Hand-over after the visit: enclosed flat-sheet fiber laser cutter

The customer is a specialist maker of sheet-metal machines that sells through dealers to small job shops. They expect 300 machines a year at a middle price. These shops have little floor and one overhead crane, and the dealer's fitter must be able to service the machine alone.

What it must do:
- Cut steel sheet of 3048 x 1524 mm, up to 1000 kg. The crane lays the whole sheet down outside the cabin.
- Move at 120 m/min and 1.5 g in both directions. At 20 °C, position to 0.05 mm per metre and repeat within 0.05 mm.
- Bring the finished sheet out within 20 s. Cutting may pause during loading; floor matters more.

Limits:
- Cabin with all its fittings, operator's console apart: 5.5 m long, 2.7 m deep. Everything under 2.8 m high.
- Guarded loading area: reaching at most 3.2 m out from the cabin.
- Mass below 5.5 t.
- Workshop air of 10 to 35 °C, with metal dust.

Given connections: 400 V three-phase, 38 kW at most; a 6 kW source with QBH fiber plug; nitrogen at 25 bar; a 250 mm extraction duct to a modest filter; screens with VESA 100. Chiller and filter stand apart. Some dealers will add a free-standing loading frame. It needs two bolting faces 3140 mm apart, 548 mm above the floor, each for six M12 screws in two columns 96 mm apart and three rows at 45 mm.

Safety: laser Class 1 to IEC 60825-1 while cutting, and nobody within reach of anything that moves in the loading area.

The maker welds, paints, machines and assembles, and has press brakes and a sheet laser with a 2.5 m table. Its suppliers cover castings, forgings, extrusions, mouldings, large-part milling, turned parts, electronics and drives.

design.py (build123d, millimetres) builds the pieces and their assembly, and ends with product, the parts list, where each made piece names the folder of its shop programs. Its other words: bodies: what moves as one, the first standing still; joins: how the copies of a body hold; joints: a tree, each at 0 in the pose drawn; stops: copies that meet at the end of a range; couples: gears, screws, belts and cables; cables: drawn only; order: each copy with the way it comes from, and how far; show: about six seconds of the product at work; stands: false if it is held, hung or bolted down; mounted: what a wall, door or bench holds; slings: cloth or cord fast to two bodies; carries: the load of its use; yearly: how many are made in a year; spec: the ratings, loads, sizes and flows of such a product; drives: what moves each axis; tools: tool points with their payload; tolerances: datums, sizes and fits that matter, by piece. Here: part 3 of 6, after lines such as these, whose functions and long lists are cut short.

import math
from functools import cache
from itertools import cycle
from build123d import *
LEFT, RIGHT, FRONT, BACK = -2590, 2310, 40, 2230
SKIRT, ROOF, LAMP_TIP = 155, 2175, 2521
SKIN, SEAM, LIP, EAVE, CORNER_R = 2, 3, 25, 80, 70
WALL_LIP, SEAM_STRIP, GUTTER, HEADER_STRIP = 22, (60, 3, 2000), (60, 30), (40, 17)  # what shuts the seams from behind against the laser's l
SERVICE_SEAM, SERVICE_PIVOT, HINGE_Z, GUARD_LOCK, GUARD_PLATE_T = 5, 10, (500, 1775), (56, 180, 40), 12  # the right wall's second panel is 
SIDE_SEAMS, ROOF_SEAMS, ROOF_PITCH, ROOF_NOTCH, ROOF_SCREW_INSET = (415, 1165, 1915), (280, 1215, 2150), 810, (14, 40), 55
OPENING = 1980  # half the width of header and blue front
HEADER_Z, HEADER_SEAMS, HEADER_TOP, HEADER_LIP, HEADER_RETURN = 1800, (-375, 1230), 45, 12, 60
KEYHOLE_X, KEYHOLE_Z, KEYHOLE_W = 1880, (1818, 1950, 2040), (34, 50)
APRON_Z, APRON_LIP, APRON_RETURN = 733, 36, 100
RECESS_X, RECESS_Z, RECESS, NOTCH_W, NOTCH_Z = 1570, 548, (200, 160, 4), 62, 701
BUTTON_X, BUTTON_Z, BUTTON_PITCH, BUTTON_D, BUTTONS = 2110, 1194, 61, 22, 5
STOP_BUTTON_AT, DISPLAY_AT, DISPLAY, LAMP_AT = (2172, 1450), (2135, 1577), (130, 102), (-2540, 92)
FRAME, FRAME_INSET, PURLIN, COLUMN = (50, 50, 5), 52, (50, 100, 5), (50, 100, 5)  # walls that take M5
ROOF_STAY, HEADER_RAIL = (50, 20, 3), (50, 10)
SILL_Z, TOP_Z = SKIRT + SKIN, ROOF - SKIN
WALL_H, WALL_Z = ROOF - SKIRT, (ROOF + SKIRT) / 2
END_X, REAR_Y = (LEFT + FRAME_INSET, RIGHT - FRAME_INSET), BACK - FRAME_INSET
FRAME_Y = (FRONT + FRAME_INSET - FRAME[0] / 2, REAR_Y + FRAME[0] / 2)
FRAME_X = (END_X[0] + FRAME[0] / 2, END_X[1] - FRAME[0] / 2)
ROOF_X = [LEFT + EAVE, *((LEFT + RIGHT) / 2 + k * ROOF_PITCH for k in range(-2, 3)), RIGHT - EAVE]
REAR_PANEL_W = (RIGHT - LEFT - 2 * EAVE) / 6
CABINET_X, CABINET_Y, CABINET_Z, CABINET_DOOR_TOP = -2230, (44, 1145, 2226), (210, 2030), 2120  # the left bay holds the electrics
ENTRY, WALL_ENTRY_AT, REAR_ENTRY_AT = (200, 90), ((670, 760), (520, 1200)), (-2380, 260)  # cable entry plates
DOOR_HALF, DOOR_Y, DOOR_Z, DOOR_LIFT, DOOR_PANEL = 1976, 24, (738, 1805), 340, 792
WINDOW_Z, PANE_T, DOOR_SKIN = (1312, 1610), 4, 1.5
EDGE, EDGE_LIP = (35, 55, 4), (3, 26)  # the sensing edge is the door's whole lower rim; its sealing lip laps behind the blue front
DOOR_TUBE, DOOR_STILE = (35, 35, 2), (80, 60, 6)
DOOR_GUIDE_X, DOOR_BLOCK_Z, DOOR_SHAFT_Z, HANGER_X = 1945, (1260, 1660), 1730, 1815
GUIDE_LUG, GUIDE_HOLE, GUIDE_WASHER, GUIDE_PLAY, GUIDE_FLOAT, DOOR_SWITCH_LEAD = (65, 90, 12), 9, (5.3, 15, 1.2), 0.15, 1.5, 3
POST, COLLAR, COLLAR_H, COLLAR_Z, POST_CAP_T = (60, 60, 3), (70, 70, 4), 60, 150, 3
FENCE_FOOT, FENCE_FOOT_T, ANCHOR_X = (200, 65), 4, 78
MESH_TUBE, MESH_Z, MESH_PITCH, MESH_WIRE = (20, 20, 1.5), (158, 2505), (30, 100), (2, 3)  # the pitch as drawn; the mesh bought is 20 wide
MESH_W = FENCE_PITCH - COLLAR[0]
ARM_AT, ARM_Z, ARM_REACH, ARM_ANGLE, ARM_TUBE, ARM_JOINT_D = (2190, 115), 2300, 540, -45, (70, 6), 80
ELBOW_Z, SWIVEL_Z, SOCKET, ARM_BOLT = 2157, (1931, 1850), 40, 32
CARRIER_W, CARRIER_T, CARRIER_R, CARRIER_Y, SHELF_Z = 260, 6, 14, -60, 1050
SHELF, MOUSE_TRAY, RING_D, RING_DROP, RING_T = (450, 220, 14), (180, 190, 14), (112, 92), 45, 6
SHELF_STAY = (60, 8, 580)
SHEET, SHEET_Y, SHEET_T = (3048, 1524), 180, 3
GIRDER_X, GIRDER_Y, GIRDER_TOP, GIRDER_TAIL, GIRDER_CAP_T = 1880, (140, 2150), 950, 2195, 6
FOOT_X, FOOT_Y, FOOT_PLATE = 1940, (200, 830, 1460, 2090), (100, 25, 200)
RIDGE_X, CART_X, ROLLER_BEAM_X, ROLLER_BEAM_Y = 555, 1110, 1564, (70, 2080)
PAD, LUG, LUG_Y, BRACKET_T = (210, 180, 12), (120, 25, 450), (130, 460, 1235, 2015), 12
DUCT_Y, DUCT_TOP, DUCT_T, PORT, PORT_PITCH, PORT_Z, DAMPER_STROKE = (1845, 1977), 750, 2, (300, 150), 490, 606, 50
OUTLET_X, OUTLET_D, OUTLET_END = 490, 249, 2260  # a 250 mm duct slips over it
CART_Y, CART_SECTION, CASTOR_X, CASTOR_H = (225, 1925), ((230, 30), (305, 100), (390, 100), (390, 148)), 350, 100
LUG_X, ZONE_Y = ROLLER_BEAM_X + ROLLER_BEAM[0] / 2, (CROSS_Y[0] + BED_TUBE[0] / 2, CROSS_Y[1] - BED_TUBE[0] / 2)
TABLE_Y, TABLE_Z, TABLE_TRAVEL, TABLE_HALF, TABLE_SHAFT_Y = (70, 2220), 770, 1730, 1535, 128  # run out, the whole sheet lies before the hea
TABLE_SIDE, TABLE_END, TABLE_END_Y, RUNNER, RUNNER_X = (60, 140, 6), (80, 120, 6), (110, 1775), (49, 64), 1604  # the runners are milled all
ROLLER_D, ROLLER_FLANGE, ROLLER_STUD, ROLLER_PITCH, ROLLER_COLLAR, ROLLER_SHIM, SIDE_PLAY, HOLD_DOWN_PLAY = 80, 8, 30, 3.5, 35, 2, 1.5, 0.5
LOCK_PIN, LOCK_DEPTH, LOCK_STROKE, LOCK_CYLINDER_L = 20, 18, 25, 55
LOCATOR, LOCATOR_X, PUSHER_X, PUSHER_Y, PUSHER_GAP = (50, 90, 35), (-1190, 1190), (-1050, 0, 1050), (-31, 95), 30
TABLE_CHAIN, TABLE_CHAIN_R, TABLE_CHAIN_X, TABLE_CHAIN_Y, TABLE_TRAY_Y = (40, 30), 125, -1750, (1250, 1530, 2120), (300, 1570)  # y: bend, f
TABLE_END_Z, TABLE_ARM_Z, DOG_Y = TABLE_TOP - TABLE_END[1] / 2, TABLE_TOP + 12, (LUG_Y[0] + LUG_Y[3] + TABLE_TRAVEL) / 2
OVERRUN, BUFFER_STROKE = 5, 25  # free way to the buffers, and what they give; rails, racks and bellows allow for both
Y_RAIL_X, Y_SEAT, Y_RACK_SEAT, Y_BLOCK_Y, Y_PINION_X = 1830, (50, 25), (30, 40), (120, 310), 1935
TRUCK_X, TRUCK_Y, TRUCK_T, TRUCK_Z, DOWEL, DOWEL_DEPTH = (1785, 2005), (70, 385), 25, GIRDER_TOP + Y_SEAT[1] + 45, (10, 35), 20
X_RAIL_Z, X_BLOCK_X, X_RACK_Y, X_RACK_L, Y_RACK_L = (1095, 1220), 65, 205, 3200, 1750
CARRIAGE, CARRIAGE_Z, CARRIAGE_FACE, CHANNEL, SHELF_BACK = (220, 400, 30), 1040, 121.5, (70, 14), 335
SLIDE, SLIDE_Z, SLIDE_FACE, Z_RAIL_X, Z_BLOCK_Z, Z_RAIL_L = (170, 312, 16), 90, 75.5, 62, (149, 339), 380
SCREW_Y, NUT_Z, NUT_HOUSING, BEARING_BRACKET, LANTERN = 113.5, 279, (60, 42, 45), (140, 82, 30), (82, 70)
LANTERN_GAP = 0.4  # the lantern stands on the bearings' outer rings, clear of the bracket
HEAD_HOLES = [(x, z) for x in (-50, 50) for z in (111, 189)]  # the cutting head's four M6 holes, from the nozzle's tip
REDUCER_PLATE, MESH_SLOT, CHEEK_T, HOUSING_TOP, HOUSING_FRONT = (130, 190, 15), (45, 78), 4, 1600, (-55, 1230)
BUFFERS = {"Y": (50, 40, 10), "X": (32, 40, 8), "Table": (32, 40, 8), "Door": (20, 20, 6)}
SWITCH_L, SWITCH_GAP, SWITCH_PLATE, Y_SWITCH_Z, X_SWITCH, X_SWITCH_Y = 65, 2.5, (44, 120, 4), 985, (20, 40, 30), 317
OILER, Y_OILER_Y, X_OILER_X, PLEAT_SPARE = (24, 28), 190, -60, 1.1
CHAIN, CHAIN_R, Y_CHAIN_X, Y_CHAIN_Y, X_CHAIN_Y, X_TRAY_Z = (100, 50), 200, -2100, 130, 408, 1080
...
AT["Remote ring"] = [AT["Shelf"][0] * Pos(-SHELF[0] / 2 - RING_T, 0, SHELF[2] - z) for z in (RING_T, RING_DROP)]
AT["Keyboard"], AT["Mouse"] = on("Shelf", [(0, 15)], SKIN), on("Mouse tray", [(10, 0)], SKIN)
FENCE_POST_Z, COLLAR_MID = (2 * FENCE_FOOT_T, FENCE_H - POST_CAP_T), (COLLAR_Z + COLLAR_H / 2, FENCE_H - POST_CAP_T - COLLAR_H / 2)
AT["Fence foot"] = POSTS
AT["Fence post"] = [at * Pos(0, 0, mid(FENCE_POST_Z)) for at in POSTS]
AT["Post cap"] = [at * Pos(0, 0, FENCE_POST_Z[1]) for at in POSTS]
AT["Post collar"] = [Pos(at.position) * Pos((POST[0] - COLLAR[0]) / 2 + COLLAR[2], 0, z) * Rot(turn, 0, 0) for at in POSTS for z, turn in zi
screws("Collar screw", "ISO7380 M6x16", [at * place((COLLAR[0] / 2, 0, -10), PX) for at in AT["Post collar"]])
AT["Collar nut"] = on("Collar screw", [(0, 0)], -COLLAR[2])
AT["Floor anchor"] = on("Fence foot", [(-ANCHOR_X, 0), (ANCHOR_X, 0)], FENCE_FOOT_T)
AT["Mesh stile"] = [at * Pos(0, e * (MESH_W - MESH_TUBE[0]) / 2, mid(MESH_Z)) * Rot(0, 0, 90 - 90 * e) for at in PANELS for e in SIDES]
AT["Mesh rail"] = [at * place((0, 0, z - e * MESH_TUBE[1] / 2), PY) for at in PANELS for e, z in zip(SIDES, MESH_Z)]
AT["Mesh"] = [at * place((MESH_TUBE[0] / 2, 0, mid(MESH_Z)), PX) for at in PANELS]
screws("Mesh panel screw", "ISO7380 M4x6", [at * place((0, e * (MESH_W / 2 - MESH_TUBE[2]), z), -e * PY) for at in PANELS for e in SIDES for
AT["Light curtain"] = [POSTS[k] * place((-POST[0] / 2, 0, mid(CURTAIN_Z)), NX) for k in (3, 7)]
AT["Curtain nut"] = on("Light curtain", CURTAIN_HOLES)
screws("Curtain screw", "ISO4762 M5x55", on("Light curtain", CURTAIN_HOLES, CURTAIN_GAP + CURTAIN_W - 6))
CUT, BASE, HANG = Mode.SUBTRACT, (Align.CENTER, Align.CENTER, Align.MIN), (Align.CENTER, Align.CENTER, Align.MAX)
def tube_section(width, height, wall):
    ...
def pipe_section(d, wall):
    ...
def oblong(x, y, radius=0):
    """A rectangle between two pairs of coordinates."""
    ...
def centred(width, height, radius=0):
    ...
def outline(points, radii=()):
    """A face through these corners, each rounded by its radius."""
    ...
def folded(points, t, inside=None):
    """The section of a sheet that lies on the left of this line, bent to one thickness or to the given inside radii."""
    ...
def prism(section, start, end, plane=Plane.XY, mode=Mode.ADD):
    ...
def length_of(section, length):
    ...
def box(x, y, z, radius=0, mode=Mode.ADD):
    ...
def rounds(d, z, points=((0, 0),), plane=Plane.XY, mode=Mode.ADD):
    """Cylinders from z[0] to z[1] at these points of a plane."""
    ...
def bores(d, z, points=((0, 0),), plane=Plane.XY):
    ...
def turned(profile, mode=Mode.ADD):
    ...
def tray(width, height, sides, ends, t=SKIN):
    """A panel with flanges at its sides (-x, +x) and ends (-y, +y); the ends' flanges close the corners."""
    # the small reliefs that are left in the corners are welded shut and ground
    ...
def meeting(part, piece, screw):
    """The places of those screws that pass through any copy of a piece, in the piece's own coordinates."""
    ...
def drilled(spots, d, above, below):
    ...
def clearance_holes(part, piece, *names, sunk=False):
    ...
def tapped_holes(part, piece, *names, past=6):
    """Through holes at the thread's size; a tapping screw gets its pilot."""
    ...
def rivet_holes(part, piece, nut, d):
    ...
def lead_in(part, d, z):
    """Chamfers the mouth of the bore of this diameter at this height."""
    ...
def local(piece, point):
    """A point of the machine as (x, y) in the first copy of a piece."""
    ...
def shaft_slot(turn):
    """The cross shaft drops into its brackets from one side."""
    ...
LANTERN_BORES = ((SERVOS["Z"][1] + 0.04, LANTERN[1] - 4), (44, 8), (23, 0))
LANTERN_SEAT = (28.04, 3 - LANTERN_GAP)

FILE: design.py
def make_lantern():
    """Centres the Z motor on the bearing and clamps the bearing's outer ring."""
    d, height = LANTERN
    with BuildPart() as p:
        Cylinder(d / 2, height, align=BASE)
        chamfer(p.edges().filter_by(GeomType.CIRCLE), 0.5)
        for bore, z in LANTERN_BORES:
            bores(bore, (z, height))
        bores(LANTERN_SEAT[0], (0, LANTERN_SEAT[1]))
        lead_in(p, LANTERN_BORES[0][0], height)
        lead_in(p, LANTERN_SEAT[0], 0)
        clearance_holes(p, "Lantern", "Z motor screw")
        bores(8, (-d, 0), [(x, z - LANTERN_GAP) for x, _, z in COUPLING_CLAMPS], Plane.XZ)  # for the key to the coupling's clamp screws
    return p.part


def make_z_stop_bar():
    with BuildPart() as p:
        length_of(centred(50, 10), 160)
        clearance_holes(p, "Z stop bar", "Z stop screw")
    return p.part


def make_cheek():
    front, chin = HOUSING_FRONT
    back, eave = CARRIAGE_BACK - 1.5, MOTOR_SHELF_Z - 2
    with BuildPart() as p:
        prism(outline([(front, chin), (60, CARRIAGE_Z), (back, CARRIAGE_Z), (back, eave), (SHELF_BACK, eave), (SHELF_BACK, 1480), (215, HOUSING_TOP), (front, HOUSING_TOP)], [5] * 8), 0, CHEEK_T)
        with BuildSketch():
            with Locations(*((30, 1480 + z) for z in row(8, 24))):
                SlotOverall(60, 10)
        extrude(amount=CHEEK_T, mode=CUT)
        clearance_holes(p, "Cheek", "Cheek screw")
        tapped_holes(p, "Cheek", "Z cover screw", "X bellows screw")
    return p.part


def make_z_cover():
    with BuildPart() as p:
        tray(2 * (CHEEK_X + SKIN), HOUSING_TOP - HOUSING_FRONT[1], (30, 30), (0, 0))
        clearance_holes(p, "Z cover", "Z cover screw")
    return p.part


def chain_tray(piece, width, length, rim=60):
    with BuildPart() as p:
        length_of(folded([(0, 100), (0, 0), (width, 0), (width, rim)], SKIN), length)
        clearance_holes(p, piece, f"{piece} screw", "Chain screw")
    return p.part


def make_y_tray():
    return chain_tray("Y tray", 190, span(Y_TRAY_Y))


def make_x_tray():
    return chain_tray("X tray", 122, span(X_TRAY_X) / 2)


def make_table_tray():
    return chain_tray("Table tray", 58, span(TABLE_TRAY_Y), 20)


def make_table_chain_arm():
    """Reaches from the table's tail over the lugs to the drag chain."""
    with BuildPart() as p:
        length_of(folded([(0, TABLE_END_Z - 15), (0, TABLE_ARM_Z), (TABLE_CHAIN[0] / 2 - TABLE_CHAIN_X - TABLE_HALF + 2, TABLE_ARM_Z)], 4), 60)
        clearance_holes(p, "Table chain arm", "Table chain arm screw", "Chain arm screw")
    return p.part


def make_y_chain_arm():
    with BuildPart() as p:
        prism(oblong((-CHAIN[0] / 2, -Y_CHAIN_X - Y_PINION_X + 62), (-30, 30), 5), 0, 4)
        clearance_holes(p, "Y chain arm", "Truck top screw", "Chain arm screw")
    return p.part


def make_x_chain_arm():
    top = X_CHAIN_TOP + 4
    with BuildPart() as p:
        length_of(folded([(X_CHAIN_Y + CHAIN[0] / 2 - SHELF_BACK, top), (0, top), (0, MOTOR_SHELF_Z)], 4), 80)
        clearance_holes(p, "X chain arm", "X chain arm screw", "Chain arm screw")
    return p.part


# ================================================================ Enclosure frame: a weldment of light tube
def frame_tube(piece, section, length, *fixings):
    with BuildPart() as p:
        length_of(tube_section(*section), length)
        tapped_holes(p, piece, *fixings, past=4)
    return p.part


def make_end_sill():
    return frame_tube("End sill", FRAME, span(FRAME_Y), "Skirt screw")


def make_rear_sill():
    return frame_tube("Rear sill", FRAME, span(FRAME_X), "Skirt screw")


def make_left_front_rail():
    return frame_tube("Left front rail", FRAME, -FRAME_X[0] - COLUMN_OUT, "Skirt screw", "Eave screw")


def make_right_front_sill():
    return frame_tube("Right front sill", FRAME, FRAME_X[1] - COLUMN_OUT, "Skirt screw")


def outrigger(piece, length):
    with BuildPart() as p:
        length_of(tube_section(*FRAME), length)
        clearance_holes(p, piece, "Frame screw")
        drilled(meeting(p, piece, "Frame screw"), 18, FRAME[1], 0)  # the head passes the upper wall and bears on the lower
        tapped_holes(p, piece, "Source screw")
    return p.part


def make_left_outrigger():
    return outrigger("Left outrigger", -FRAME_X[0] - ARM_END)


def make_right_outrigger():
    return outrigger("Right outrigger", FRAME_X[1] - ARM_END)


def make_frame_post():
    return frame_tube("Frame post", FRAME, span(POST_Z), "Service hinge screw", "Guard lock screw")


def make_left_column():
    return frame_tube("Left column", COLUMN, TOP_Z - SILL_Z, "Apron screw", "Door switch screw")


def make_right_column():
    return frame_tube("Right column", COLUMN, TOP_Z - SILL_Z, "Apron screw")


def make_cabinet_post():
    return frame_tube("Cabinet post", FRAME, span(CABINET_POST_Z), "Plate screw")


def make_cabinet_rail():
    return frame_tube("Cabinet rail", FRAME, FOOT_Y[3] - FOOT_Y[0] + FRAME[0], "Plate screw")


def make_left_top_rail():
    with BuildPart() as p:
        length_of(tube_section(*FRAME), span(FRAME_Y))
        tapped_holes(p, "Left top rail", "Eave screw", past=4)
        bores(12, (-FRAME[1], 0), [(END_X[0] - LAMP_AT[0], LAMP_AT[1] - mid(FRAME_Y))], Plane.XZ)  # the lamp's stalk, M12x1
        bores(14, (-FRAME[0], 0), [(0, LAMP_CABLE_Y - mid(FRAME_Y))], Plane.YZ)  # the lamp's cable
    return p.part


def make_right_top_rail():
    return frame_tube("Right top rail", FRAME, span(FRAME_Y), "Eave screw")


def make_rear_top_rail():
    return frame_tube("Rear top rail", (PURLIN[1], PURLIN[0], PURLIN[2]), span(FRAME_X), "Eave screw", "Roof screw", "Ceiling screw")


def make_front_purlin():
    return frame_tube("Front purlin", PURLIN, span(FRAME_X), "Roof screw", "Ceiling screw")


def make_middle_purlin():
    return frame_tube("Middle purlin", PURLIN, span(FRAME_X), "Roof screw", "Ceiling screw")


def make_roof_stay():
    return frame_tube("Roof stay", ROOF_STAY, span(STAY_Y))


def make_header_rail():
    with BuildPart() as p:
        length_of(centred(*HEADER_RAIL), 2 * DOOR_HALF)
        tapped_holes(p, "Header rail", "Header screw", "Roof screw")
    return p.part


def make_seam_strip():
    with BuildPart() as p:
        length_of(centred(*SEAM_STRIP[:2]), SEAM_STRIP[2])
    return p.part


def gutter(piece):
    """Lies under a roof seam from purlin to purlin, with its rims against the panels."""
    half, depth = GUTTER[0] / 2, GUTTER[1]
    with BuildPart() as p:
        length_of(folded([(-half, depth), (-half, 0), (half, 0), (half, depth)], SKIN), span(GUTTER_Y[piece]))
    return p.part


def make_front_gutter():
    return gutter("Front gutter")


def make_rear_gutter():
    return gutter("Rear gutter")


def make_arm_plate():
    with BuildPart() as p:
        prism(oblong((COLUMN_OUT - ARM_AT[0], FRAME_X[1] - ARM_AT[0]), (FRAME_Y[0] - ARM_AT[1], STAY_Y[1] - ARM_AT[1])), 0, BRACKET_T)
        Hole(44 / 2)
        clearance_holes(p, "Arm plate", "Arm base screw")
        tapped_holes(p, "Arm plate", "Eave screw", past=BRACKET_T)
    return p.part


def make_hanger():
    """Hangs from the front purlin and carries the door's cross shaft."""
    root, top = STAY_Y[1] - DOOR_SHAFT_Y, TOP_Z - ROOF_STAY[1] - 3 - DOOR_SHAFT_Z
    with BuildPart() as p:
        prism(outline([(-53, -75), (57, -75), (57, 120), (root, top - 75), (root, top), (20, top), (-53, 120)], [8, 8, 8, 0, 0, 8, 8]), 0, BRACKET_T)
        shaft_slot(180)
        tapped_holes(p, "Hanger", "Door bearing screw")
        clearance_holes(p, "Hanger", "Door gearmotor screw")
    return p.part


def make_guide_lug():
    with BuildPart() as p:
        prism(centred(*GUIDE_LUG[:2]), 0, GUIDE_LUG[2])
        drilled(meeting(p, "Guide lug", "Door block screw"), GUIDE_HOLE, 0, 2 * GUIDE_LUG[2])  # the blocks are set to the door, 2 each way
    return p.part


# ================================================================ Door: skins welded on a tube frame, panes bonded to it
def make_door_stile():
    with BuildPart() as p:
        length_of(tube_section(*DOOR_STILE), span(STILE_Z))
        tapped_holes(p, "Door stile", "Door rail screw", "Door stop screw")
        rivet_holes(p, "Door stile", "Rack nut", 8)
    return p.part


def make_door_beam():
    return frame_tube("Door beam", DOOR_TUBE, 2 * DOOR_RACK_X)


def make_door_mullion():
    return frame_tube("Door mullion", DOOR_TUBE, span(STILE_Z) - 2 * DOOR_TUBE[1])


def make_window_bar():
    return frame_tube("Window bar", DOOR_TUBE, DOOR_PANEL - DOOR_TUBE[0])


def door_skin(width, height):
    with BuildPart() as p:
        prism(centred(width, height, 1), 0, DOOR_SKIN)
    return p.part


def make_door_end_skin():
    return door_skin(span(DOOR_END_X), span(STILE_Z))


def make_door_lower_skin():
    return door_skin(DOOR_PANEL - 2, WINDOW_Z[0] - STILE_Z[0])


def make_door_upper_skin():
    return door_skin(DOOR_PANEL - 2, DOOR_Z[1] - WINDOW_Z[1])


# ================================================================ Walls, roof, header and blue front
def wall_panel(part, piece, width, sides=(WALL_LIP, WALL_LIP)):
    tray(width, WALL_H, sides, (EAVE, EAVE))
    clearance_holes(part, piece, "Eave screw", "Skirt screw")


def make_side_panel():
    with BuildPart() as p:
        wall_panel(p, "Side panel", SIDE_W)
    return p.part


def make_service_door():
    """Opens on hidden hinges toward the head, the oil pump and the drives; its flanges clear the frame by 1."""
    with BuildPart() as p:
        tray(span(SIDE_SEAMS[1:]) - SERVICE_SEAM, WALL_H + 2, (WALL_LIP, WALL_LIP), (EAVE, EAVE))
    return p.part


def make_corner_panel():
    with BuildPart() as p:
        wall_panel(p, "Corner panel", CORNER_W, (WALL_LIP, EAVE))
    return p.part


def make_switch_panel():  # the left rear corner, with the isolator's handle
    with BuildPart() as p:
        wall_panel(p, "Switch panel", CORNER_W, (WALL_LIP, EAVE))
        tapped_holes(p, "Switch panel", "Fixed leaf screw")
        bores(BUTTON_D + 0.5, (0, SKIN), [local("Switch panel", AT["Isolator handle"][0].position)])
    return p.part


def make_rear_panel():
    with BuildPart() as p:
        wall_panel(p, "Rear panel", REAR_PANEL_W - SEAM)
    return p.part


def make_outlet_panel():
    with BuildPart() as p:
        wall_panel(p, "Outlet panel", REAR_PANEL_W - SEAM)
        bores(OUTLET_D + 4, (0, SKIN), [local("Outlet panel", (OUTLET_X, BACK, PORT_Z))])
    return p.part


def make_service_panel():  # vents for the air conditioner, and the way in for mains, water and gas
    with BuildPart() as p:
        wall_panel(p, "Service panel", REAR_PANEL_W - SEAM)
        with BuildSketch():
            with Locations(local("Service panel", (PLATE_X - mid(HOOD_DEPTH), BACK, DEVICES["Air conditioner"][2][1]))):
                with GridLocations(82, 20, 2, HOOD_H // 20 - 1):
                    SlotOverall(72, 10)
            with Locations(*(local("Service panel", AT[entry][0].position) for entry in ("Rear entry", "Gas entry"))):
                RectangleRounded(ENTRY[0] - 10, ENTRY[1] - 16, 5)
        extrude(amount=SKIN, mode=CUT)
        tapped_holes(p, "Service panel", "Rear entry screw")
    return p.part


PILLAR_W, PILLAR_D = {"Left": -LEFT - OPENING - SEAM, "Right": RIGHT - OPENING - SEAM}, SIDE_SEAMS[0] - FRONT - SEAM / 2


def pillar(side):
    """Drawn for the right corner, and mirrored for the left."""
    width = PILLAR_W[side]
    prism(folded([(-width, LIP), (-width, 0), (0, 0), (0, PILLAR_D), (-WALL_LIP, PILLAR_D)], SKIN, [SKIN, CORNER_R - SKIN, SKIN]), 0, TOP_Z - SILL_Z)
    if side == "Left":
        mirror(about=Plane.YZ, mode=Mode.REPLACE)


def make_left_pillar():
    with BuildPart() as p:
        pillar("Left")
        tapped_holes(p, "Left pillar", "Fixed leaf screw")
    return p.part


def make_right_pillar():
    with BuildPart() as p:
        pillar("Right")
        drilled(meeting(p, "Right pillar", "Push button") + meeting(p, "Right pillar", "Stop button") + meeting(p, "Right pillar", "Display"), BUTTON_D + 0.5, 0, 5)
    return p.part


def pillar_plate(part, piece, depth, fixing):
    side = piece.split()[0]
    width, eave, hand = PILLAR_W[side], EAVE - SEAM / 2, 1 if side == "Right" else -1
    corners = [(-width, 0), (0, 0), (0, PILLAR_D), (-eave, PILLAR_D), (-eave, depth), (-width, depth)]
    prism(outline([(hand * x, y) for x, y in corners], [1, CORNER_R, 1, 1, 1, 1]), 0, SKIN)
    clearance_holes(part, piece, fixing)


def make_left_pillar_cap():
    with BuildPart() as p:
        pillar_plate(p, "Left pillar cap", STRIP_Y[1] - FRONT, "Eave screw")
        bores(13, (0, SKIN), [local("Left pillar cap", AT["Lamp stalk"][0].position)])
    return p.part


def make_right_pillar_cap():
    with BuildPart() as p:
        pillar_plate(p, "Right pillar cap", STRIP_Y[1] - FRONT, "Eave screw")
        bores(44, (0, SKIN), [local("Right pillar cap", AT["Arm base"][0].position)])
        clearance_holes(p, "Right pillar cap", "Arm base screw")
    return p.part


def make_left_pillar_foot():
    with BuildPart() as p:
        pillar_plate(p, "Left pillar foot", EAVE, "Skirt screw")
    return p.part


def make_right_pillar_foot():
    with BuildPart() as p:
        pillar_plate(p, "Right pillar foot", EAVE, "Skirt screw")
    return p.part


def make_cabinet_eave():
    with BuildPart() as p:
        length_of(folded([(EAVE, 0), (0, 0), (0, CABINET_DOOR_TOP + SEAM - ROOF)], SKIN), SIDE_SEAMS[2] - SIDE_SEAMS[0] - SEAM)
        clearance_holes(p, "Cabinet eave", "Eave screw")
    return p.part


def make_cabinet_door():
    with BuildPart() as p:
        tray(SIDE_W, CABINET_DOOR_TOP - SKIRT, (LIP, LIP), (LIP, LIP))
        bores(BUTTON_D + 0.5, (0, SKIN), [(LATCH_X, 0)])
        tapped_holes(p, "Cabinet door", "Door leaf screw")
    return p.part


def make_latch_tongue():
    with BuildPart() as p:
        with BuildSketch():
            with Locations((18, 0)):
                SlotCenterToCenter(36, 22)
            Rectangle(8.4, 8.4, mode=CUT)
        extrude(amount=TONGUE_T)
    return p.part


def roof_panel(piece, width):
    """Flat at its ends, where it lies on the purlins, and flanged between them; its rear corners are notched, over the gutters."""
    flange_l = ROOF_L - 120
    with BuildPart() as p:
        prism(folded([(-width / 2, LIP), (-width / 2, 0), (width / 2, 0), (width / 2, LIP)], SKIN), -flange_l / 2, flange_l / 2, Plane.XZ)
        with BuildSketch():
            Rectangle(width, ROOF_L)
            with GridLocations(width, 0, 2, 1):
                Rectangle(4 * SKIN + 2, flange_l + 2 * SKIN, mode=CUT)
            with Locations(*((s * width / 2, ROOF_L / 2) for s in SIDES)):
                RectangleRounded(2 * ROOF_NOTCH[0], 2 * ROOF_NOTCH[1], 2 * SKIN, mode=CUT)
        extrude(amount=SKIN)
        clearance_holes(p, piece, "Roof screw")
    return p.part


def make_roof_panel():
    return roof_panel("Roof panel", ROOF_PITCH - SEAM)


def make_roof_end_panel():
    return roof_panel("Roof end panel", span(ROOF_X) - SEAM)


def make_roof_strip():
    # two halves, since the laser's table is 2500 long
    with BuildPart() as p:
        prism(centred(OPENING + SEAM, span(STRIP_Y), 1), 0, SKIN)
        clearance_holes(p, "Roof strip", "Roof screw")
    return p.part


def header(piece, k, sides):
    bottom, waist, top = (z - mid(KEYHOLE_Z[::2]) for z in KEYHOLE_Z)
    with BuildPart() as p:
        tray(span(HEADER_X[k:]) - SEAM, ROOF - HEADER_Z, sides, (HEADER_LIP, HEADER_TOP))
        if k != 1:
            with BuildSketch():
                with Locations(local(piece, AT["Keyhole window"][k // 2].position)):
                    SlotOverall(top - bottom, KEYHOLE_W[0], rotation=90)
                    with Locations((0, (waist + top) / 2)):
                        SlotOverall(top - waist, KEYHOLE_W[1], rotation=90)
            extrude(amount=SKIN, mode=CUT)
        clearance_holes(p, piece, "Header screw")
    return p.part


def make_left_header():
    return header("Left header", 0, (0, HEADER_RETURN))


def make_middle_header():
    return header("Middle header", 1, (0, 0))


def make_right_header():
    return header("Right header", 2, (HEADER_RETURN, 0))


def make_header_strip():
    """Laps behind a seam of the header, up its face and along its top as far as the rail."""
    width, leg = HEADER_STRIP
    with BuildPart() as p:
        length_of(folded([(leg, 0), (0, 0), (0, HEADER_Z + 2 * SKIN - TOP_Z)], SKIN), width)
    return p.part


def make_keyhole_window():
    with BuildPart() as p:
        prism(centred(KEYHOLE_W[1] + 30, KEYHOLE_Z[2] - KEYHOLE_Z[0] + 20, 5), 0, 3)
    return p.part


@cache
def make_right_apron():
    # the blue front is two halves, butt-welded and ground, since the laser's table is 2500 long
    notch_x, notch_z = local("Right apron", (RUNNER_X, 0, NOTCH_Z))
    with BuildPart() as p:
        tray(OPENING, APRON_Z - SKIRT, (APRON_RETURN, 0), (APRON_LIP, APRON_LIP))
        with BuildSketch():
            with Locations(local("Right apron", AT["Recess collar"][1].position)):
                RectangleRounded(RECESS[0] - 2 * RECESS[2], RECESS[1] - 2 * RECESS[2], RECESS[2])
            with Locations((notch_x, notch_z)):
                Rectangle(NOTCH_W, 100, align=(Align.CENTER, Align.MIN))
        extrude(amount=APRON_LIP, mode=CUT)
        clearance_holes(p, "Right apron", "Apron screw")
    return p.part


def make_left_apron():
    with BuildPart() as p:
        add(mirror(make_right_apron(), Plane.YZ, mode=Mode.PRIVATE))
    return p.part


def make_recess_collar():
    with BuildPart() as p:
        prism(tube_section(*RECESS), 0, ROLLER_BEAM_Y[0] - PAD[2] - SKIN)
    return p.part


def make_apron_stay():
    with BuildPart() as p:
        prism(oblong((0, 105), (-45, 45)), 0, 3)
        clearance_holes(p, "Apron stay", "Apron screw")
    return p.part


# ================================================================ Cabinet
def make_cabinet_floor():
    with BuildPart() as p:
        prism(centred(span(FLOOR_X), span(FRAME_Y) - 2 * FRAME[0] - 4, 3), 0, SKIN)
        clearance_holes(p, "Cabinet floor", "Floor screw", "Source screw")
    return p.part


def make_cabinet_strip():
    """With the mounting plates it walls the cabinet off from the cutting room; the foam round their edges is left off"""
    roof_tubes = ((FRONT + FRAME_INSET, FRAME[:2]), (ROOF_SEAMS[0], PURLIN[:2]), (ROOF_SEAMS[1], PURLIN[:2]), (FRAME_Y[1] - PURLIN[1] / 2, PURLIN[1::-1]))
    with BuildPart() as p:
        with BuildSketch():
            RectangleRounded(span(CABINET_Y[::2]) - 2, span(CABINET_STRIP_Z), 5)
            for y, (width, depth) in roof_tubes:
                with Locations(local("Cabinet strip", (CABINET_X, y, TOP_Z))):
                    RectangleRounded(width + 6, 2 * depth + 6, 3, mode=CUT)
        extrude(amount=SKIN)
        clearance_holes(p, "Cabinet strip", "Plate screw")
    return p.part


def mounting_plate(part, piece, k):
    prism(centred(span(CABINET_Y[k:]) - 2, span(CABINET_Z), 5), 0, SKIN)
    clearance_holes(part, piece, "Plate screw")
    tapped_holes(part, piece, "Device screw")


def make_drive_plate():
    with BuildPart() as p:
        mounting_plate(p, "Drive plate", 0)
        bores(4.2, (0, SKIN), [local("Drive plate", at.position) for at in AT["Standoff"]])
        bores(FIBER_HOLE, (0, SKIN), [local("Drive plate", AT["Fiber grommet"][0].position)])  # passes the fiber's plug
        with BuildSketch():
            with Locations(*(local("Drive plate", at.position) for at in AT["Wall entry"])):
                RectangleRounded(ENTRY[0] - 10, ENTRY[1] - 16, 5)
        extrude(amount=SKIN, mode=CUT)
    return p.part


def make_mains_plate():
    with BuildPart() as p:
        mounting_plate(p, "Mains plate", 1)
    return p.part


def make_valve_board():
    with BuildPart() as p:
        with BuildSketch():
            Rectangle(*BOARD[:2])
            with Locations(*grid(*BOARD_HOLES)):
                Circle(3.2 / 2, mode=CUT)
        extrude(amount=BOARD[2])
    return p.part


# ================================================================ Console
def arm_tube(piece, length):
    with BuildPart() as p:
        length_of(pipe_section(*ARM_TUBE), length)
        tapped_holes(p, piece, "Arm screw")
    return p.part


def make_arm_tube():
    return arm_tube("Arm tube", span(ARM_TUBE_X))


def make_drop_tube():
    return arm_tube("Drop tube", span(DROP_TUBE_Z))


def make_carrier():
    """One bent strip: it hangs from the swivel, takes both screens by VESA 100, and ends under the shelf."""
    top = SWIVEL_Z[1]
    with BuildPart() as p:
        length_of(folded([(50, top), (CARRIER_Y, top), (CARRIER_Y, KNEE_Z), (NECK_Y, NECK_Z), (NECK_Y, SHELF_Z), (NECK_Y - 170, SHELF_Z)], CARRIER_T, [CARRIER_R] * 4), CARRIER_W)
        bores(30, (-top, CARRIER_T - top), plane=Plane.XZ)
        clearance_holes(p, "Carrier", "Carrier screw", "Screen screw")
        drilled([AT["Carrier"][0].inverse() * at for at in AT["Screen"]], 30, 1, CARRIER_T + 1)  # the screens' cables
    return p.part


def make_shelf():
    with BuildPart() as p:
        tray(*SHELF[:2], (SHELF[2],) * 2, (SHELF[2],) * 2)
    return p.part


def make_mouse_tray():
    with BuildPart() as p:
        tray(*MOUSE_TRAY[:2], (MOUSE_TRAY[2],) * 2, (MOUSE_TRAY[2],) * 2)
    return p.part


def make_shelf_stay():
    """Carries a hand's weight from the mouse tray and the rings to the carrier."""
    with BuildPart() as p:
        length_of(centred(*SHELF_STAY[:2]), SHELF_STAY[2])
    return p.part


def make_ring_web():
    with BuildPart() as p:
        prism(centred(50, RING_DROP, 1), 0, RING_T)
    return p.part


def make_remote_ring():
    with BuildPart() as p:
        with BuildSketch():
            Rectangle(20, 40, align=(Align.MAX, Align.CENTER))
            with Locations((-RING_D[0] / 2 - 2, 0)):
                Circle(RING_D[0] / 2)
                Circle(RING_D[1] / 2, mode=CUT)
        extrude(amount=RING_T)
    return p.part


# ================================================================ Fence
def make_fence_foot():
    length, height = FENCE_FOOT
    t, half = FENCE_FOOT_T, POST[1] / 2 + FENCE_FOOT_T
    with BuildPart() as p:
        prism(folded([(-half, height), (-half, 0), (half, 0), (half, height)], t), -length / 2, length / 2, Plane.YZ)
        for s in SIDES:
            prism(outline([(s * length / 2, 3 * t), (s * length / 2, height), (s * POST[0] / 2, height)]), -half, half, Plane.XZ, CUT)
        bores(14, (0, t), [(-ANCHOR_X, 0), (ANCHOR_X, 0)])
    return p.part


def make_fence_post():
    with BuildPart() as p:
        length_of(tube_section(*POST), span(FENCE_POST_Z))
        rivet_holes(p, "Fence post", "Collar nut", 6)
        rivet_holes(p, "Fence post", "Curtain nut", 5)
    return p.part


def make_post_cap():
    with BuildPart() as p:
        prism(centred(POST[0] - 1, POST[1] - 1, 2 * POST[2]), 0, POST_CAP_T)
    return p.part


def make_post_collar():
    with BuildPart() as p:
        length_of(tube_section(*COLLAR), COLLAR_H)
        clearance_holes(p, "Post collar", "Collar screw")
        tapped_holes(p, "Post collar", "Mesh panel screw")
    return p.part


def make_mesh_stile():
    with BuildPart() as p:
        length_of(tube_section(*MESH_TUBE), span(MESH_Z))
        clearance_holes(p, "Mesh stile", "Mesh panel screw")
        drilled(meeting(p, "Mesh stile", "Mesh panel screw"), 9, MESH_TUBE[0], 0)  # the head passes the near wall
    return p.part


def make_mesh_rail():
    return frame_tube("Mesh rail", MESH_TUBE, MESH_W - 2 * MESH_TUBE[0])


# ================================================================ Bought: fasteners
@cache
def fastener(standard, d, length):
    head_d, head_h = HEADS[standard][d]
    crown = [(head_d / 2, 0.9 * head_h), (0.45 * head_d, head_h)] if standard == "ISO4762" else [(head_d / 2, 0.2 * head_h), (0.4 * head_d, 0.7 * head_h), (0.2 * head_d, head_h)]
    tip = [(0.5, -length), (d / 2, 0.8 * d - length)] if standard == "TAPPING" else [(d / 2 - 0.5, -length), (d / 2, 0.5 - length)]
    with BuildPart() as p:
        turned([(0, -length), *tip, (d / 2, 0), (head_d / 2, 0), *crown, (0, head_h)])
        with BuildSketch(Plane.XY.offset(head_h)):
            RegularPolygon((0.4 if standard == "ISO4762" else 0.3) * d, 6, major_radius=False)
        extrude(amount=-head_h / 2, mode=CUT)
    return p.part


def make_screw(name):
    return fastener(*SCREWS[name][1:])


def hexagon(across, z):
    with BuildSketch() as face:
        RegularPolygon(across / 2, 6, major_radius=False)
    prism(face.sketch, *z)


def make_nut(d, across, height):
    with BuildPart() as p:
        hexagon(across, (0, height))
        Hole(d / 2)
    return p.part


def make_pin(d, length):
    with BuildPart() as p:
        Cylinder(d / 2, length, align=BASE)
        chamfer(p.edges().filter_by(GeomType.CIRCLE), 0.8)
    return p.part


def make_set_screw():
    with BuildPart() as p:
        turned([(0, -6), (2.4, -6), (3, -5.4), (3, 0), (0, 0)])
    return p.part


def make_standoff():
    with BuildPart() as p:
        prism(pipe_section(4.2, 0.6), 0, STANDOFF + SKIN)
    return p.part


def make_rivet_nut(d):
    """Its flush head and the bulge behind the wall are left off"""
    hole, length = RIVET_NUTS[d]
    with BuildPart() as p:
        prism(pipe_section(hole, (hole - d) / 2), -length, 0)
    return p.part


def make_earth_stud():  # drawn as one with its ring terminal and nut
    with BuildPart() as p:
        rounds(20, (0, 2))
        rounds(12, (2, 4))
        hexagon(10, (4, 9))
        rounds(6, (9, 16))
    return p.part


def make_floor_anchor():
    with BuildPart() as p:
        hexagon(18, (2.5, 10))
        rounds(24, (0, 2.5))
        rounds(12, (-FENCE_FOOT_T, 0))  # it goes 100 into the concrete, and is drawn down to the floor
    return p.part


def make_levelling_foot():
    with BuildPart() as p:
        turned([(0, 0), (72, 0), (75, 3), (75, 18), (68, 26), (32, 42), (22, 60), (12, 60), (12, 190), (0, 190)])
    return p.part


# ================================================================ Bought: guides, racks, bearings
def rail_section(size, play=0.0, float_=0.0):
    half, top = RAILS[size][0] / 2 + play + float_, RAILS[size][1] + play
    side = [(half, 0), (half, 0.3 * top), (half - 2.5, 0.45 * top), (half - 2.5, 0.6 * top), (half, 0.75 * top), (half, top)]
    return outline(side + [(-x, z) for x, z in side[::-1]])


def make_rail(size, length):
    _, height, pitch, d, sunk = RAILS[size]
    holes = [(x, 0) for x in stations(length, pitch)]
    with BuildPart() as p:
        prism(rail_section(size), -length / 2, length / 2, Plane.YZ)
        bores(MOUNTING_HOLE[d], (0, height), holes)
        bores(HEADS["ISO4762"][d][0] + 1, (height - sunk, height), holes)
    return p.part

def make_block(size, play=0.02, float_=0.0):
    width, length, height, along, across = BLOCKS[size]
    d = RAILS[size][3]
    with BuildPart() as p:
        box((12 - length / 2, length / 2 - 12), (-width / 2, width / 2), (size / 5, height))
        box((-length / 2, length / 2), (1 - width / 2, width / 2 - 1), (size / 5, height - 1))  # end caps with wipers
        prism(rail_section(size, play, float_), -length, length, Plane.YZ, CUT)
        bores(d, (height - d - 4, height), grid(along / 2, across / 2))
    return p.part


def make_rack(module, length):
    """Racks and pinions are drawn to their pitch lines, without teeth"""
    height, pitch_line, hole_line, d = RACKS[module]
    holes = [(x, hole_line) for x in stations(length, RACK_PITCH)]
    with BuildPart() as p:
        box((-length / 2, length / 2), (0, pitch_line - 0.1), (0, height))
        bores(MOUNTING_HOLE[d], (0, height), holes)
        bores(HEADS["ISO4762"][d][0] + 1, (height - d - 1, height), holes)
    return p.part


def make_servo_pinion():
    with BuildPart() as p:
        rounds(2 * PINION_R[2] - 0.2, (-71, -45))
        rounds(HUB_D, (-45, -18))
        Hole(21.96 / 2)  # shrunk on the 22 shaft
    return p.part


def make_shaft_pinion():
    with BuildPart() as p:
        rounds(2 * PINION_R[3] - 0.2, (0, 28))
        rounds(HUB_D, (-29, 0))
        Hole(SHAFT_D / 2 + 0.01)
        bores(8, (-HUB_D, HUB_D), [(0, -15)], Plane.XZ)
    return p.part


def make_flange_bearing():
    with BuildPart() as p:
        prism(outline([(-FLANGE_BOLTS / 2 - 30, 0), (0, -40), (FLANGE_BOLTS / 2 + 30, 0), (0, 40)], [15.5, 34, 15.5, 34]), 0, 13)
        rounds(64, (13, 27))
        Hole(38.04 / 2)
        bores(15, (0, 13), [(s * FLANGE_BOLTS / 2, 0) for s in SIDES])
    return p.part


def make_flange_bearing_ring():
    with BuildPart() as p:
        rounds(38, (2, 37))
        Hole(SHAFT_D / 2 + 0.01)
        bores(6, (-20, 0), [(0, 31.5)], Plane.XZ)
    return p.part


def make_track_roller_stud():
    """Its eccentric collar sets the roller's height, 1 each way; it is drawn concentric"""
    stud, collar, neck = ROLLER_STUD / 2, ROLLER_COLLAR / 2 - 0.01, -ROLLER_SHIM - LUG[1] + 1
    with BuildPart() as p:
        turned([(0, -58), (stud, -58), (stud, neck), (collar, neck), (collar, 0), (26, 0), (26, 1.9), (23, 1.9), (23, 37.1), (26, 37.1), (26, 39), (0, 39)])
        with BuildSketch(Plane.XY.offset(39)):
            RegularPolygon(7, 6, major_radius=False)
        extrude(amount=-10, mode=CUT)
    return p.part


def make_track_roller():
    r, flange = ROLLER_D / 2, LUG_X - ROLLER_SHIM - RUNNER_X - RUNNER[0] / 2 - SIDE_PLAY
    with BuildPart() as p:
        turned([(23.02, 2), (r + ROLLER_FLANGE, 2), (r + ROLLER_FLANGE, flange), (r, flange), (r, 36), (r - 1, 37), (23.02, 37)])
    return p.part


def make_castor():
    with BuildPart() as p:
        box((-25, 25), (-42, 42), (CASTOR_H - 3, CASTOR_H), 5)
        for x in (-17, 14):
            prism(outline([(-38, CASTOR_H - 3), (-12, 26), (12, 26), (38, CASTOR_H - 3)]), x, x + 3, Plane.YZ)
        rounds(10, (-21, 21), [(0, 37.5)], Plane.YZ)
    return p.part


def make_castor_wheel():
    with BuildPart() as p:
        rounds(75, (-12.5, 12.5), [(0, 37.5)], Plane.YZ)
        bores(10.1, (-13, 13), [(0, 37.5)], Plane.YZ)
    return p.part


def make_ball_screw():
    with BuildPart() as p:
        turned([(0, -280), (8, -280), (8, -13), (6, -13), (6, 14), (5, 14), (5, 38), (0, 38)])
    return p.part


def make_ball_nut():
    with BuildPart() as p:
        with BuildSketch():
            Circle(48 / 2)
            Rectangle(48, 40, mode=Mode.INTERSECT)
        extrude(amount=-10)
        rounds(28, (0, 45))
        Hole(16.04 / 2)
        bores(5.5, (-10, 0), square(38))
    return p.part


def make_ring(bore, d, z):
    with BuildPart() as p:
        prism(pipe_section(d, (d - bore) / 2), *z)
    return p.part


def clamp_slit(at, d, z):
    """Slits a hub on the side of its clamping screw, and gives the screw its seat, its way and its thread."""
    x, y, level = at
    box((0, 2 * x), (-0.5, 0.5), z, mode=CUT)
    for size, ends in ((HEADS["ISO4762"][d][0] + 0.5, (-4 * y, -y)), (CLEARANCE[d], (-y, 0)), (d, (0, 4 * y))):
        bores(size, ends, [(x, level)], Plane.XZ)


def make_coupling():
    with BuildPart() as p:
        folds = [(17 - 3 * (k % 2), 35 + 2 * k) for k in range(7)]
        turned([(5, 22), (17, 22), *folds, (17, 62), (7, 62), (7, 39), (5, 39)])
        for at, z in zip(COUPLING_CLAMPS, ((22, 34), (48, 62))):
            clamp_slit(at, 4, z)
    return p.part


def make_buffer(axis):
    d, length, stud = BUFFERS[axis]
    with BuildPart() as p:
        turned([(0, -2 * stud), (stud / 2, -2 * stud), (stud / 2, 0), (d / 2, 0), (d / 2, length - 8), (d / 2 - 4, length), (0, length)])
    return p.part


def make_limit_switch():
    with BuildPart() as p:
        rounds(8, (-SWITCH_L, 0))
    return p.part


def make_x_limit_switch():
    with BuildPart() as p:
        prism(centred(*X_SWITCH[:2], 2), 0, X_SWITCH[2])
        clearance_holes(p, "X limit switch", "X switch screw", sunk=True)
    return p.part


def make_rack_oiler():
    with BuildPart() as p:
        rounds(OILER[0], (0, OILER[1]))
        rounds(6, (-10, 0))
    return p.part


# ================================================================ Bought: motors, reducers, cylinders
def make_servo(axis):
    frame, pilot, circle, d, shaft, _, length, flange = SERVOS[axis]
    notch = frame - circle / math.sqrt(2) + HEADS["ISO4762"][d][0] + 3
    with BuildPart() as p:
        prism(centred(frame, frame, 4), 0, flange)
        with BuildSketch(Plane.XY.offset(flange)):
            Rectangle(frame, frame)
            with Locations(*grid(frame / 2, frame / 2)):
                Rectangle(notch, notch, mode=CUT)
        extrude(amount=length - flange - 25)
        rounds(0.7 * frame, (length - 25, length))  # encoder
        rounds(pilot, (-3, 0))
        rounds(22, (-frame / 2 - 16, 0), [(0, length - 45), (0, length - 75)], Plane.XZ)  # keyed plugs for encoder and power
        bores(CLEARANCE[d], (0, flange), square(circle))
        bores(shaft + 0.04, (-3, 60))
    return p.part


def make_servo_shaft(axis):
    with BuildPart() as p:
        rounds(SERVOS[axis][4], (-SERVOS[axis][5], 59))
    return p.part


def make_reducer(axis):
    frame, pilot, circle, d = SERVOS[axis][:4]
    with BuildPart() as p:
        rounds(REDUCER_PILOT, (-10, 0))
        prism(centred(90, 90, 6), 0, 14)
        rounds(88, (14, 80))
        prism(centred(max(frame, 90), max(frame, 90), 6), 80, REDUCER_L)
        bores(22.04, (-10, 41.5))
        bores(40.04, (41.5, REDUCER_L))
        bores(58, (86, REDUCER_L))
        bores(pilot + 0.04, (REDUCER_L - 4, REDUCER_L))
        bores(11, (-frame, 0), [INPUT_CLAMP[::2]], Plane.XZ)  # the key's way to the clamping screw
        bores(6, (0, 12), square(REDUCER_BOLTS))
        bores(d, (REDUCER_L - 20, REDUCER_L), square(circle))
    return p.part


def make_reducer_input(axis):
    with BuildPart() as p:
        rounds(40, (41.6, 88))
        rounds(52, (88, REDUCER_L - 8))
        bores(SERVOS[axis][4], (REDUCER_L - SERVOS[axis][5] - 1, REDUCER_L))
        clamp_slit(INPUT_CLAMP, 6, (88, REDUCER_L))
    return p.part


def make_reducer_output():
    with BuildPart() as p:
        rounds(22, (-58, 41))
    return p.part


def make_gearmotor():
    """Worm box of size 50 with output flange; its motor, brake and fan cover lie along y."""
    motor = [(50, 90)]
    with BuildPart() as p:
        rounds(110, (0, 16))
        rounds(70, (16, 47))
        box((-60, 88), (-60, 60), (47, 133), 14)
        for d, y in ((120, (-80, -60)), (140, (-280, -80)), (132, (-350, -280))):
            rounds(d, y, motor, Plane.XZ)
        box((10, 90), (110, 200), (150, 195), 6)  # terminal box
        bores(SHAFT_D + 6, (0, 44))
        bores(HUB_D + 0.04, (44, 133))
        bores(8, (0, 16), square(WORM_BOLTS))
    return p.part


def make_damper_cylinder():
    with BuildPart() as p:
        prism(centred(46, 46, 5), 0, 90)
        bores(12.04, (0, 82))
        bores(6, (0, 14), grid(CYLINDER_BOLTS / 2, CYLINDER_BOLTS / 2))
    return p.part


def make_damper_rod():
    with BuildPart() as p:
        rounds(12, (-DAMPER_ROD_L, 28))
        prism(centred(8.2, 8.2), -DAMPER_ROD_L - 2.8, -DAMPER_ROD_L)
        bores(6, (-DAMPER_ROD_L - 3, 14 - DAMPER_ROD_L))
    return p.part


def make_lock_cylinder():
    with BuildPart() as p:
        prism(centred(46, 46, 5), 0, LOCK_CYLINDER_L)
        bores(LOCK_PIN, (0, LOCK_CYLINDER_L - 8))
        bores(6, (0, 14), grid(CYLINDER_BOLTS / 2, CYLINDER_BOLTS / 2))
    return p.part


def make_lock_pin():
    """Its tapered nose draws the table to the cutting position."""
    r, tip = LOCK_PIN / 2 - 0.02, RUNNER_X + RUNNER[0] / 2 - LOCK_DEPTH - LUG_X - LUG[1]
    with BuildPart() as p:
        turned([(0, tip), (r - 2, tip), (r, tip + 8), (r, LOCK_CYLINDER_L - LOCK_STROKE - 10), (0, LOCK_CYLINDER_L - LOCK_STROKE - 10)])
    return p.part


PUSHER_RODS = [(-12, 16), (12, 16)]


def make_pusher_cylinder():
    with BuildPart() as p:
        box((-36, 36), PUSHER_Y, (0, 32), 3)
        bores(12.04, (7 - PUSHER_Y[1], -PUSHER_Y[0]), PUSHER_RODS, Plane.XZ)
        bores(CLEARANCE[6], (0, 32), [(-28, 0), (28, 0)])
    return p.part


def make_pusher():
    with BuildPart() as p:
        box((-24, 24), (-41, -33), (2, 36))
        rounds(12, (9 - PUSHER_Y[1], 33), PUSHER_RODS, Plane.XZ)
    return p.part


def make_oil_pump():
    with BuildPart() as p:
        box((-60, 60), (-32, 32), (0, 4), 4)
        box((-42, 42), (-32, 32), (4, 110), 8)
        box((-36, 36), (-28, 28), (110, 165), 4)
        bores(CLEARANCE[6], (0, 4), [(-52, 0), (52, 0)])
    return p.part


def make_gearmotor_sleeve():
    with BuildPart() as p:
        prism(pipe_section(HUB_D, (HUB_D - SHAFT_D) / 2 - 0.01), 44.5, 160)
        bores(8, (-HUB_D, HUB_D), [(0, WORM_PIN_Z)], Plane.XZ)
    return p.part


# ================================================================ Bought: the cutting head, from its nozzle's tip
HEAD_FITTINGS = [(-12, 258), (10, 258), (-5, 205), (-5, 132)]  # water in and out
GAS_Z, GAS_HOSE_Z, HEAD_WINDOW_Z = 72, 84, (86, 91)


def make_cutting_head():
    with BuildPart() as p:
        turned([(0, 20), (17, 20), (17, 28.2), (21, 28.2), (28, 43), (0, 43)])  # capacitive sensor body
        prism(outline([(-34, -27), (-26, -35), (26, -35), (34, -27), (34, 35), (-34, 35)]), 43, 274)
        box((-38, 38), (34.5, SLIDE_FACE), (102, 323), 4)  # focus motor and its driver
        for z in (111, 189):
            prism(oblong((-60, 60), (z - 8.5, z + 8.5), 5), -SLIDE_FACE, 12 - SLIDE_FACE, Plane.XZ)
        turned([(0, 274), (22.5, 274), (22.5, 336), (17.5, 336), (17.5, 354), (14, 364), (0, 364)])  # QBH socket
        for z in ((78, 100), (222, 242)):  # drawers of the lower and upper windows
            box((-25, 25), (-37, -35), z)
        rounds(12, (37, 44), [(-18, 89), (18, 89)], Plane.XZ)
        rounds(10, (34, 56), HEAD_FITTINGS + [(0, GAS_Z)], Plane.YZ)
        for y, z in HEAD_FITTINGS + [(0, GAS_Z)]:
            rounds(12, (z - 6, z + 24), [(51, y)])
        box((38, 60), (42, 68), (268, 303), 2)  # M16 plug for 24 V and RS485
        rounds(16, (303, 314), [(49, 55)])
        box((-54, -34), (-10, 10), (52, 65))  # sensor plug
        bores(10, (20, 110))
        bores(30, HEAD_WINDOW_Z)
        bores(6, (0, 51), [(0, GAS_Z)], Plane.YZ)  # the assist gas enters under the window
        bores(7, (GAS_Z - 4, GAS_HOSE_Z + 4), [(51, 0)])
        bores(6, (51, 58), [(0, GAS_HOSE_Z)], Plane.YZ)
        bores(30.04, (110, 274))
        bores(22, (300, 364))
        bores(6.5, (-SLIDE_FACE, 0), HEAD_HOLES, Plane.XZ)
        bores(11, (5.5 - SLIDE_FACE, 13 - SLIDE_FACE), HEAD_HOLES, Plane.XZ)
    return p.part


def make_focus_lens():
    with BuildPart() as p:
        rounds(30, (142, 158))
    return p.part


def make_head_window():
    """Keeps spatter from the lens and shuts the gas in."""
    with BuildPart() as p:
        rounds(30, HEAD_WINDOW_Z)
    return p.part


def make_ceramic_ring():
    with BuildPart() as p:
        turned([(7, 11), (12, 11), (12, 16), (15, 16), (15, 20), (7, 20)])
    return p.part


def make_lock_ring():
    with BuildPart() as p:
        turned([(12.1, 14), (18, 14), (20, 17), (20, 28), (17, 28), (17, 16), (12.1, 16)])
    return p.part


def make_nozzle():
    with BuildPart() as p:
        turned([(1, 0), (2.5, 0), (14, 8), (14, 11), (7, 11), (7, 17), (5, 17), (1, 2)])
    return p.part


def make_fiber_plug():
    with BuildPart() as p:
        turned([(0, 300), (10.98, 300), (10.98, 364), (15, 364), (15, 368), (13, 368), (13, 420), (8, 440), (6, 470), (0, 470)])
    return p.part


def make_fiber_nut():
    with BuildPart() as p:
        turned([(17.5, 340), (21.5, 340), (21.5, 371), (20, 373), (13.1, 373), (13.1, 368), (17.5, 368)])
    return p.part


def make_sheet():
    with BuildPart() as p:
        prism(centred(*SHEET), 0, SHEET_T)
    return p.part


def make_unit(width, height, depth, hole=5.5):
    """An electrical unit on two tabs, with its row of keyed plugs."""
    with BuildPart() as p:
        prism(centred(min(width, 60), height + 36, 3), 0, 2)
        prism(centred(width, height, 3), 0, depth - 12)
        prism(centred(width - 16, height / 4), depth - 12, depth)
        bores(hole, (0, 2), [(0, s * (height / 2 + 9)) for s in SIDES])
    return p.part


def make_air_conditioner():
    """Its hood takes the condenser's air from the rear panel's vents and back."""
    _, size, (y, _), *_ = DEVICES["Air conditioner"]
    with BuildPart() as p:
        add(make_unit(*size))
        for wall, mode in ((0, Mode.ADD), (3, CUT)):
            box((y + SKIN - BACK, -size[0] / 2), (wall - HOOD_H / 2, HOOD_H / 2 - wall), (HOOD_DEPTH[0] + wall, HOOD_DEPTH[1] - wall), mode=mode)
    return p.part


def make_isolator_handle():
    with BuildPart() as p:
        prism(centred(64, 64, 6), 0, 10)
        prism(centred(16, 58, 6), 10, 32)
        rounds(BUTTON_D, (-14, 0))
        prism(centred(8, 8), -HANDLE_REACH, -14)
    return p.part


# ================================================================ Bought: bellows and drag chains
def pleats(line, length, depth, travel):
    """Folded cloth along z, enough to stretch by the travel; line(step) is the section that many millimetres out from the inner fold."""
    flat = PLEAT_SPARE * (length + travel + OVERRUN + BUFFER_STROKE)
    count = 2 * math.ceil(math.sqrt(flat ** 2 - length ** 2) / depth / 2)
    with BuildPart() as cloth:
        loft([Plane.XY.offset(2 + k * (length - 4) / count) * outline(line(k % 2 * depth) + line(k % 2 * depth + 1)[::-1]) for k in range(count + 1)], ruled=True)
    add(cloth.part)


def make_y_bellows(hand):
    """Covers rail and rack from the table's side; the pinion runs past its open edge."""
    edge = -hand * 28

    def line(out):
        return [(hand * (77 + out), GIRDER_TOP + 2), (hand * (77 + out), TRUCK_Z + out), (edge, TRUCK_Z + out)]

    with BuildPart() as p:
        pleats(line, Y_BELLOWS_L, 21, Y_RANGE[1])
        prism(outline(line(0) + line(22)[::-1]), 0, 2)
        box((edge, hand * 75), (TRUCK_Z + 20, TRUCK_TOP + 2), (0, 2))
        box((edge, hand * 75), (TRUCK_TOP, TRUCK_TOP + 2), (-15, 0))
        prism(oblong((-99, 99), (BELLOWS_Z - 12, TRUCK_Z + 22)), Y_BELLOWS_L - 2, Y_BELLOWS_L)
        clearance_holes(p, "Y bellows" if hand > 0 else "Mirrored Y bellows", "Truck bellows screw", "Girder bellows screw")
    return p.part


def make_x_bellows():
    """Covers the rails and the rack."""
    face, edge, depth = 157, X_RACK_Y + 27, 21

    def line(out):
        return [(face - out, 1065), (face - out, MOTOR_SHELF_Z + out), (edge, MOTOR_SHELF_Z + out)]

    with BuildPart() as p:
        pleats(line, X_BELLOWS_L, depth, SHEET[0] / 2)
        for z in (0, X_BELLOWS_L - 2):
            prism(outline(line(0) + [(edge, MOTOR_SHELF_Z + 48), (face - depth - 1, MOTOR_SHELF_Z + 48), line(depth + 1)[0]]), z, z + 2)
        clearance_holes(p, "X bellows", "X bellows screw")
    return p.part


def make_chain(run, back=0, size=CHAIN, radius=CHAIN_R, holes=CHAIN_HOLES):
    """A drag chain whose moving end lies so far back from its fixed one; its hinged links, which roll on their bend, are drawn as one"""
    width, height = size
    count = round((2 * run + back + math.pi * radius) / (1.8 * height))
    with BuildLine() as path:
        Line((0, height / 2), (run, height / 2))
        RadiusArc((run, height / 2), (run, height / 2 + 2 * radius), -radius)
        Line((run, height / 2 + 2 * radius), (-back, height / 2 + 2 * radius))
    links = [Location(Plane(path.wire() @ (k / count), x_dir=path.wire() % (k / count), z_dir=UP)) for k in range(count + 1)]
    with BuildSketch() as side:
        add(oblong((-20, run), (0, height)))
        add(oblong((-20 - back, run), (2 * radius, 2 * radius + height)))
        add(Pos(run, radius + height / 2) * (pipe_section(2 * radius + height, height) & oblong((0, 2 * radius), (-2 * radius, 2 * radius))))
        with Locations(*links):
            Circle(0.14 * height, mode=CUT)
    with BuildSketch() as bars:
        with Locations(*(link * Pos(0, s * (height / 2 - 3.5)) for link in links[1:] for s in SIDES)):
            Rectangle(0.48 * height, 3)
        add(oblong((-15, 15), (0, 8)))  # fixed end bracket
    with BuildPart() as p:
        prism(bars.sketch, 1 - width / 2, width / 2 - 1)
        for z in (-width / 2, width / 2 - 6):
            prism(side.sketch, z, z + 6)
        bores(6, (-8, 0), holes, Plane.XZ)
    return p.part


def make_table_chain():
    return make_chain(span(TABLE_CHAIN_Y), span(TABLE_CHAIN_Y[1:]), TABLE_CHAIN, TABLE_CHAIN_R, TABLE_CHAIN_HOLES)


def make_chain_end(size=CHAIN, holes=CHAIN_HOLES):
    """The moving end bracket; the pins by which it draws the last link are left off"""
    width, height = size
    with BuildPart() as p:
        prism(centred(40, width + 7), -height, 0)
        prism(centred(40, width + 1), -height, 0.5 - CHAIN_END_T, mode=CUT)
        bores(6, (-CHAIN_END_T, 0), holes)
    return p.part


# ================================================================ Bought: fittings of door, walls and cabinet
def make_pane():
    with BuildPart() as p:
        prism(centred(DOOR_PANEL - 2, span(WINDOW_Z) - 1), 0, PANE_T)
    return p.part


def make_sensing_edge():
    """A hollow rubber profile: it switches after 5 and gives 35 more under 150 N, where the closing door needs 15 to stop and turn back."""
    (width, height, wall), (lip, drop), behind = EDGE, EDGE_LIP, APRON_LIP + 3 - DOOR_Y + DOOR_SKIN
    with BuildSketch() as profile:
        add(outline([(0, 0), (0, -height), (width, -height), (width, 0)], [0, 10, 10, 0]))
        add(oblong((wall, width - wall), (wall - height, -wall), 6), mode=CUT)
        add(oblong((behind, behind + lip), (-height - drop, -height)))
    with BuildPart() as p:
        length_of(profile.sketch, 2 * DOOR_HALF)
    return p.part


def make_service_hinge():
    """Its hook reaches round the door's flange to the pin."""
    hook = [(5, 0), (5, 25), (-25, 25), (-25, POST_SIDE + 5), (-5, POST_SIDE + 5), (-5, 0)]
    with BuildPart() as p:
        box((-60, -20), (POST_SIDE, POST_SIDE + 5), (-30, 30))
        for z in ((-30, -10), (10, 30)):
            prism(outline(hook), *z)
            rounds(12, z)
        rounds(6, (-10, 10))
        clearance_holes(p, "Service hinge", "Service hinge screw")
    return p.part


def make_service_hinge_leaf():
    skin = SERVICE_PIVOT - SKIN
    with BuildPart() as p:
        rounds(12, (-9.9, 9.9))
        box((2, skin), (-4, 45), (-9.9, 9.9))
        box((skin - 2.5, skin), (28, 60), (-30, 30))
        Hole(6.1 / 2)
    return p.part


def make_guard_lock():
    width, height, depth = GUARD_LOCK
    with BuildPart() as p:
        box((-width, 0), (-height / 2, height / 2), (0, depth), 3)
        clearance_holes(p, "Guard lock", "Guard lock screw", sunk=True)
    return p.part


def make_guard_plate():
    with BuildPart() as p:
        box((0, GUARD_PLATE_T), (-50, 50), (0, GUARD_LOCK[2]))
    return p.part


def make_door_switch():
    with BuildPart() as p:
        prism(centred(25, 58, 3), 0, 8)
        clearance_holes(p, "Door switch", "Door switch screw", sunk=True)
    return p.part


def make_hinge_leaf(side):
    """side -1 is the fixed leaf with the pin, 1 the door's leaf with the eye."""
    with BuildPart() as p:
        box((5, 9), (side * 9, side * 40), (-40, 40))
        for z in ([(-14.9, 14.9)] if side > 0 else [(-40, -15), (15, 40)]):
            rounds(16, z)
            box((4, 9), (0, side * 10), z)
        if side > 0:
            Hole(8.1 / 2)
        else:
            rounds(8, (-15, 15))
        bores(5.5, (0, 9), [(side * y, z) for y, z in HINGE_HOLES], Plane.YZ)
    return p.part


def make_latch():
    with BuildPart() as p:
        turned([(7.02, -5), (12, -5), (14, -2), (14, 0), (11, 0), (11, 18), (7.02, 18)])
    return p.part
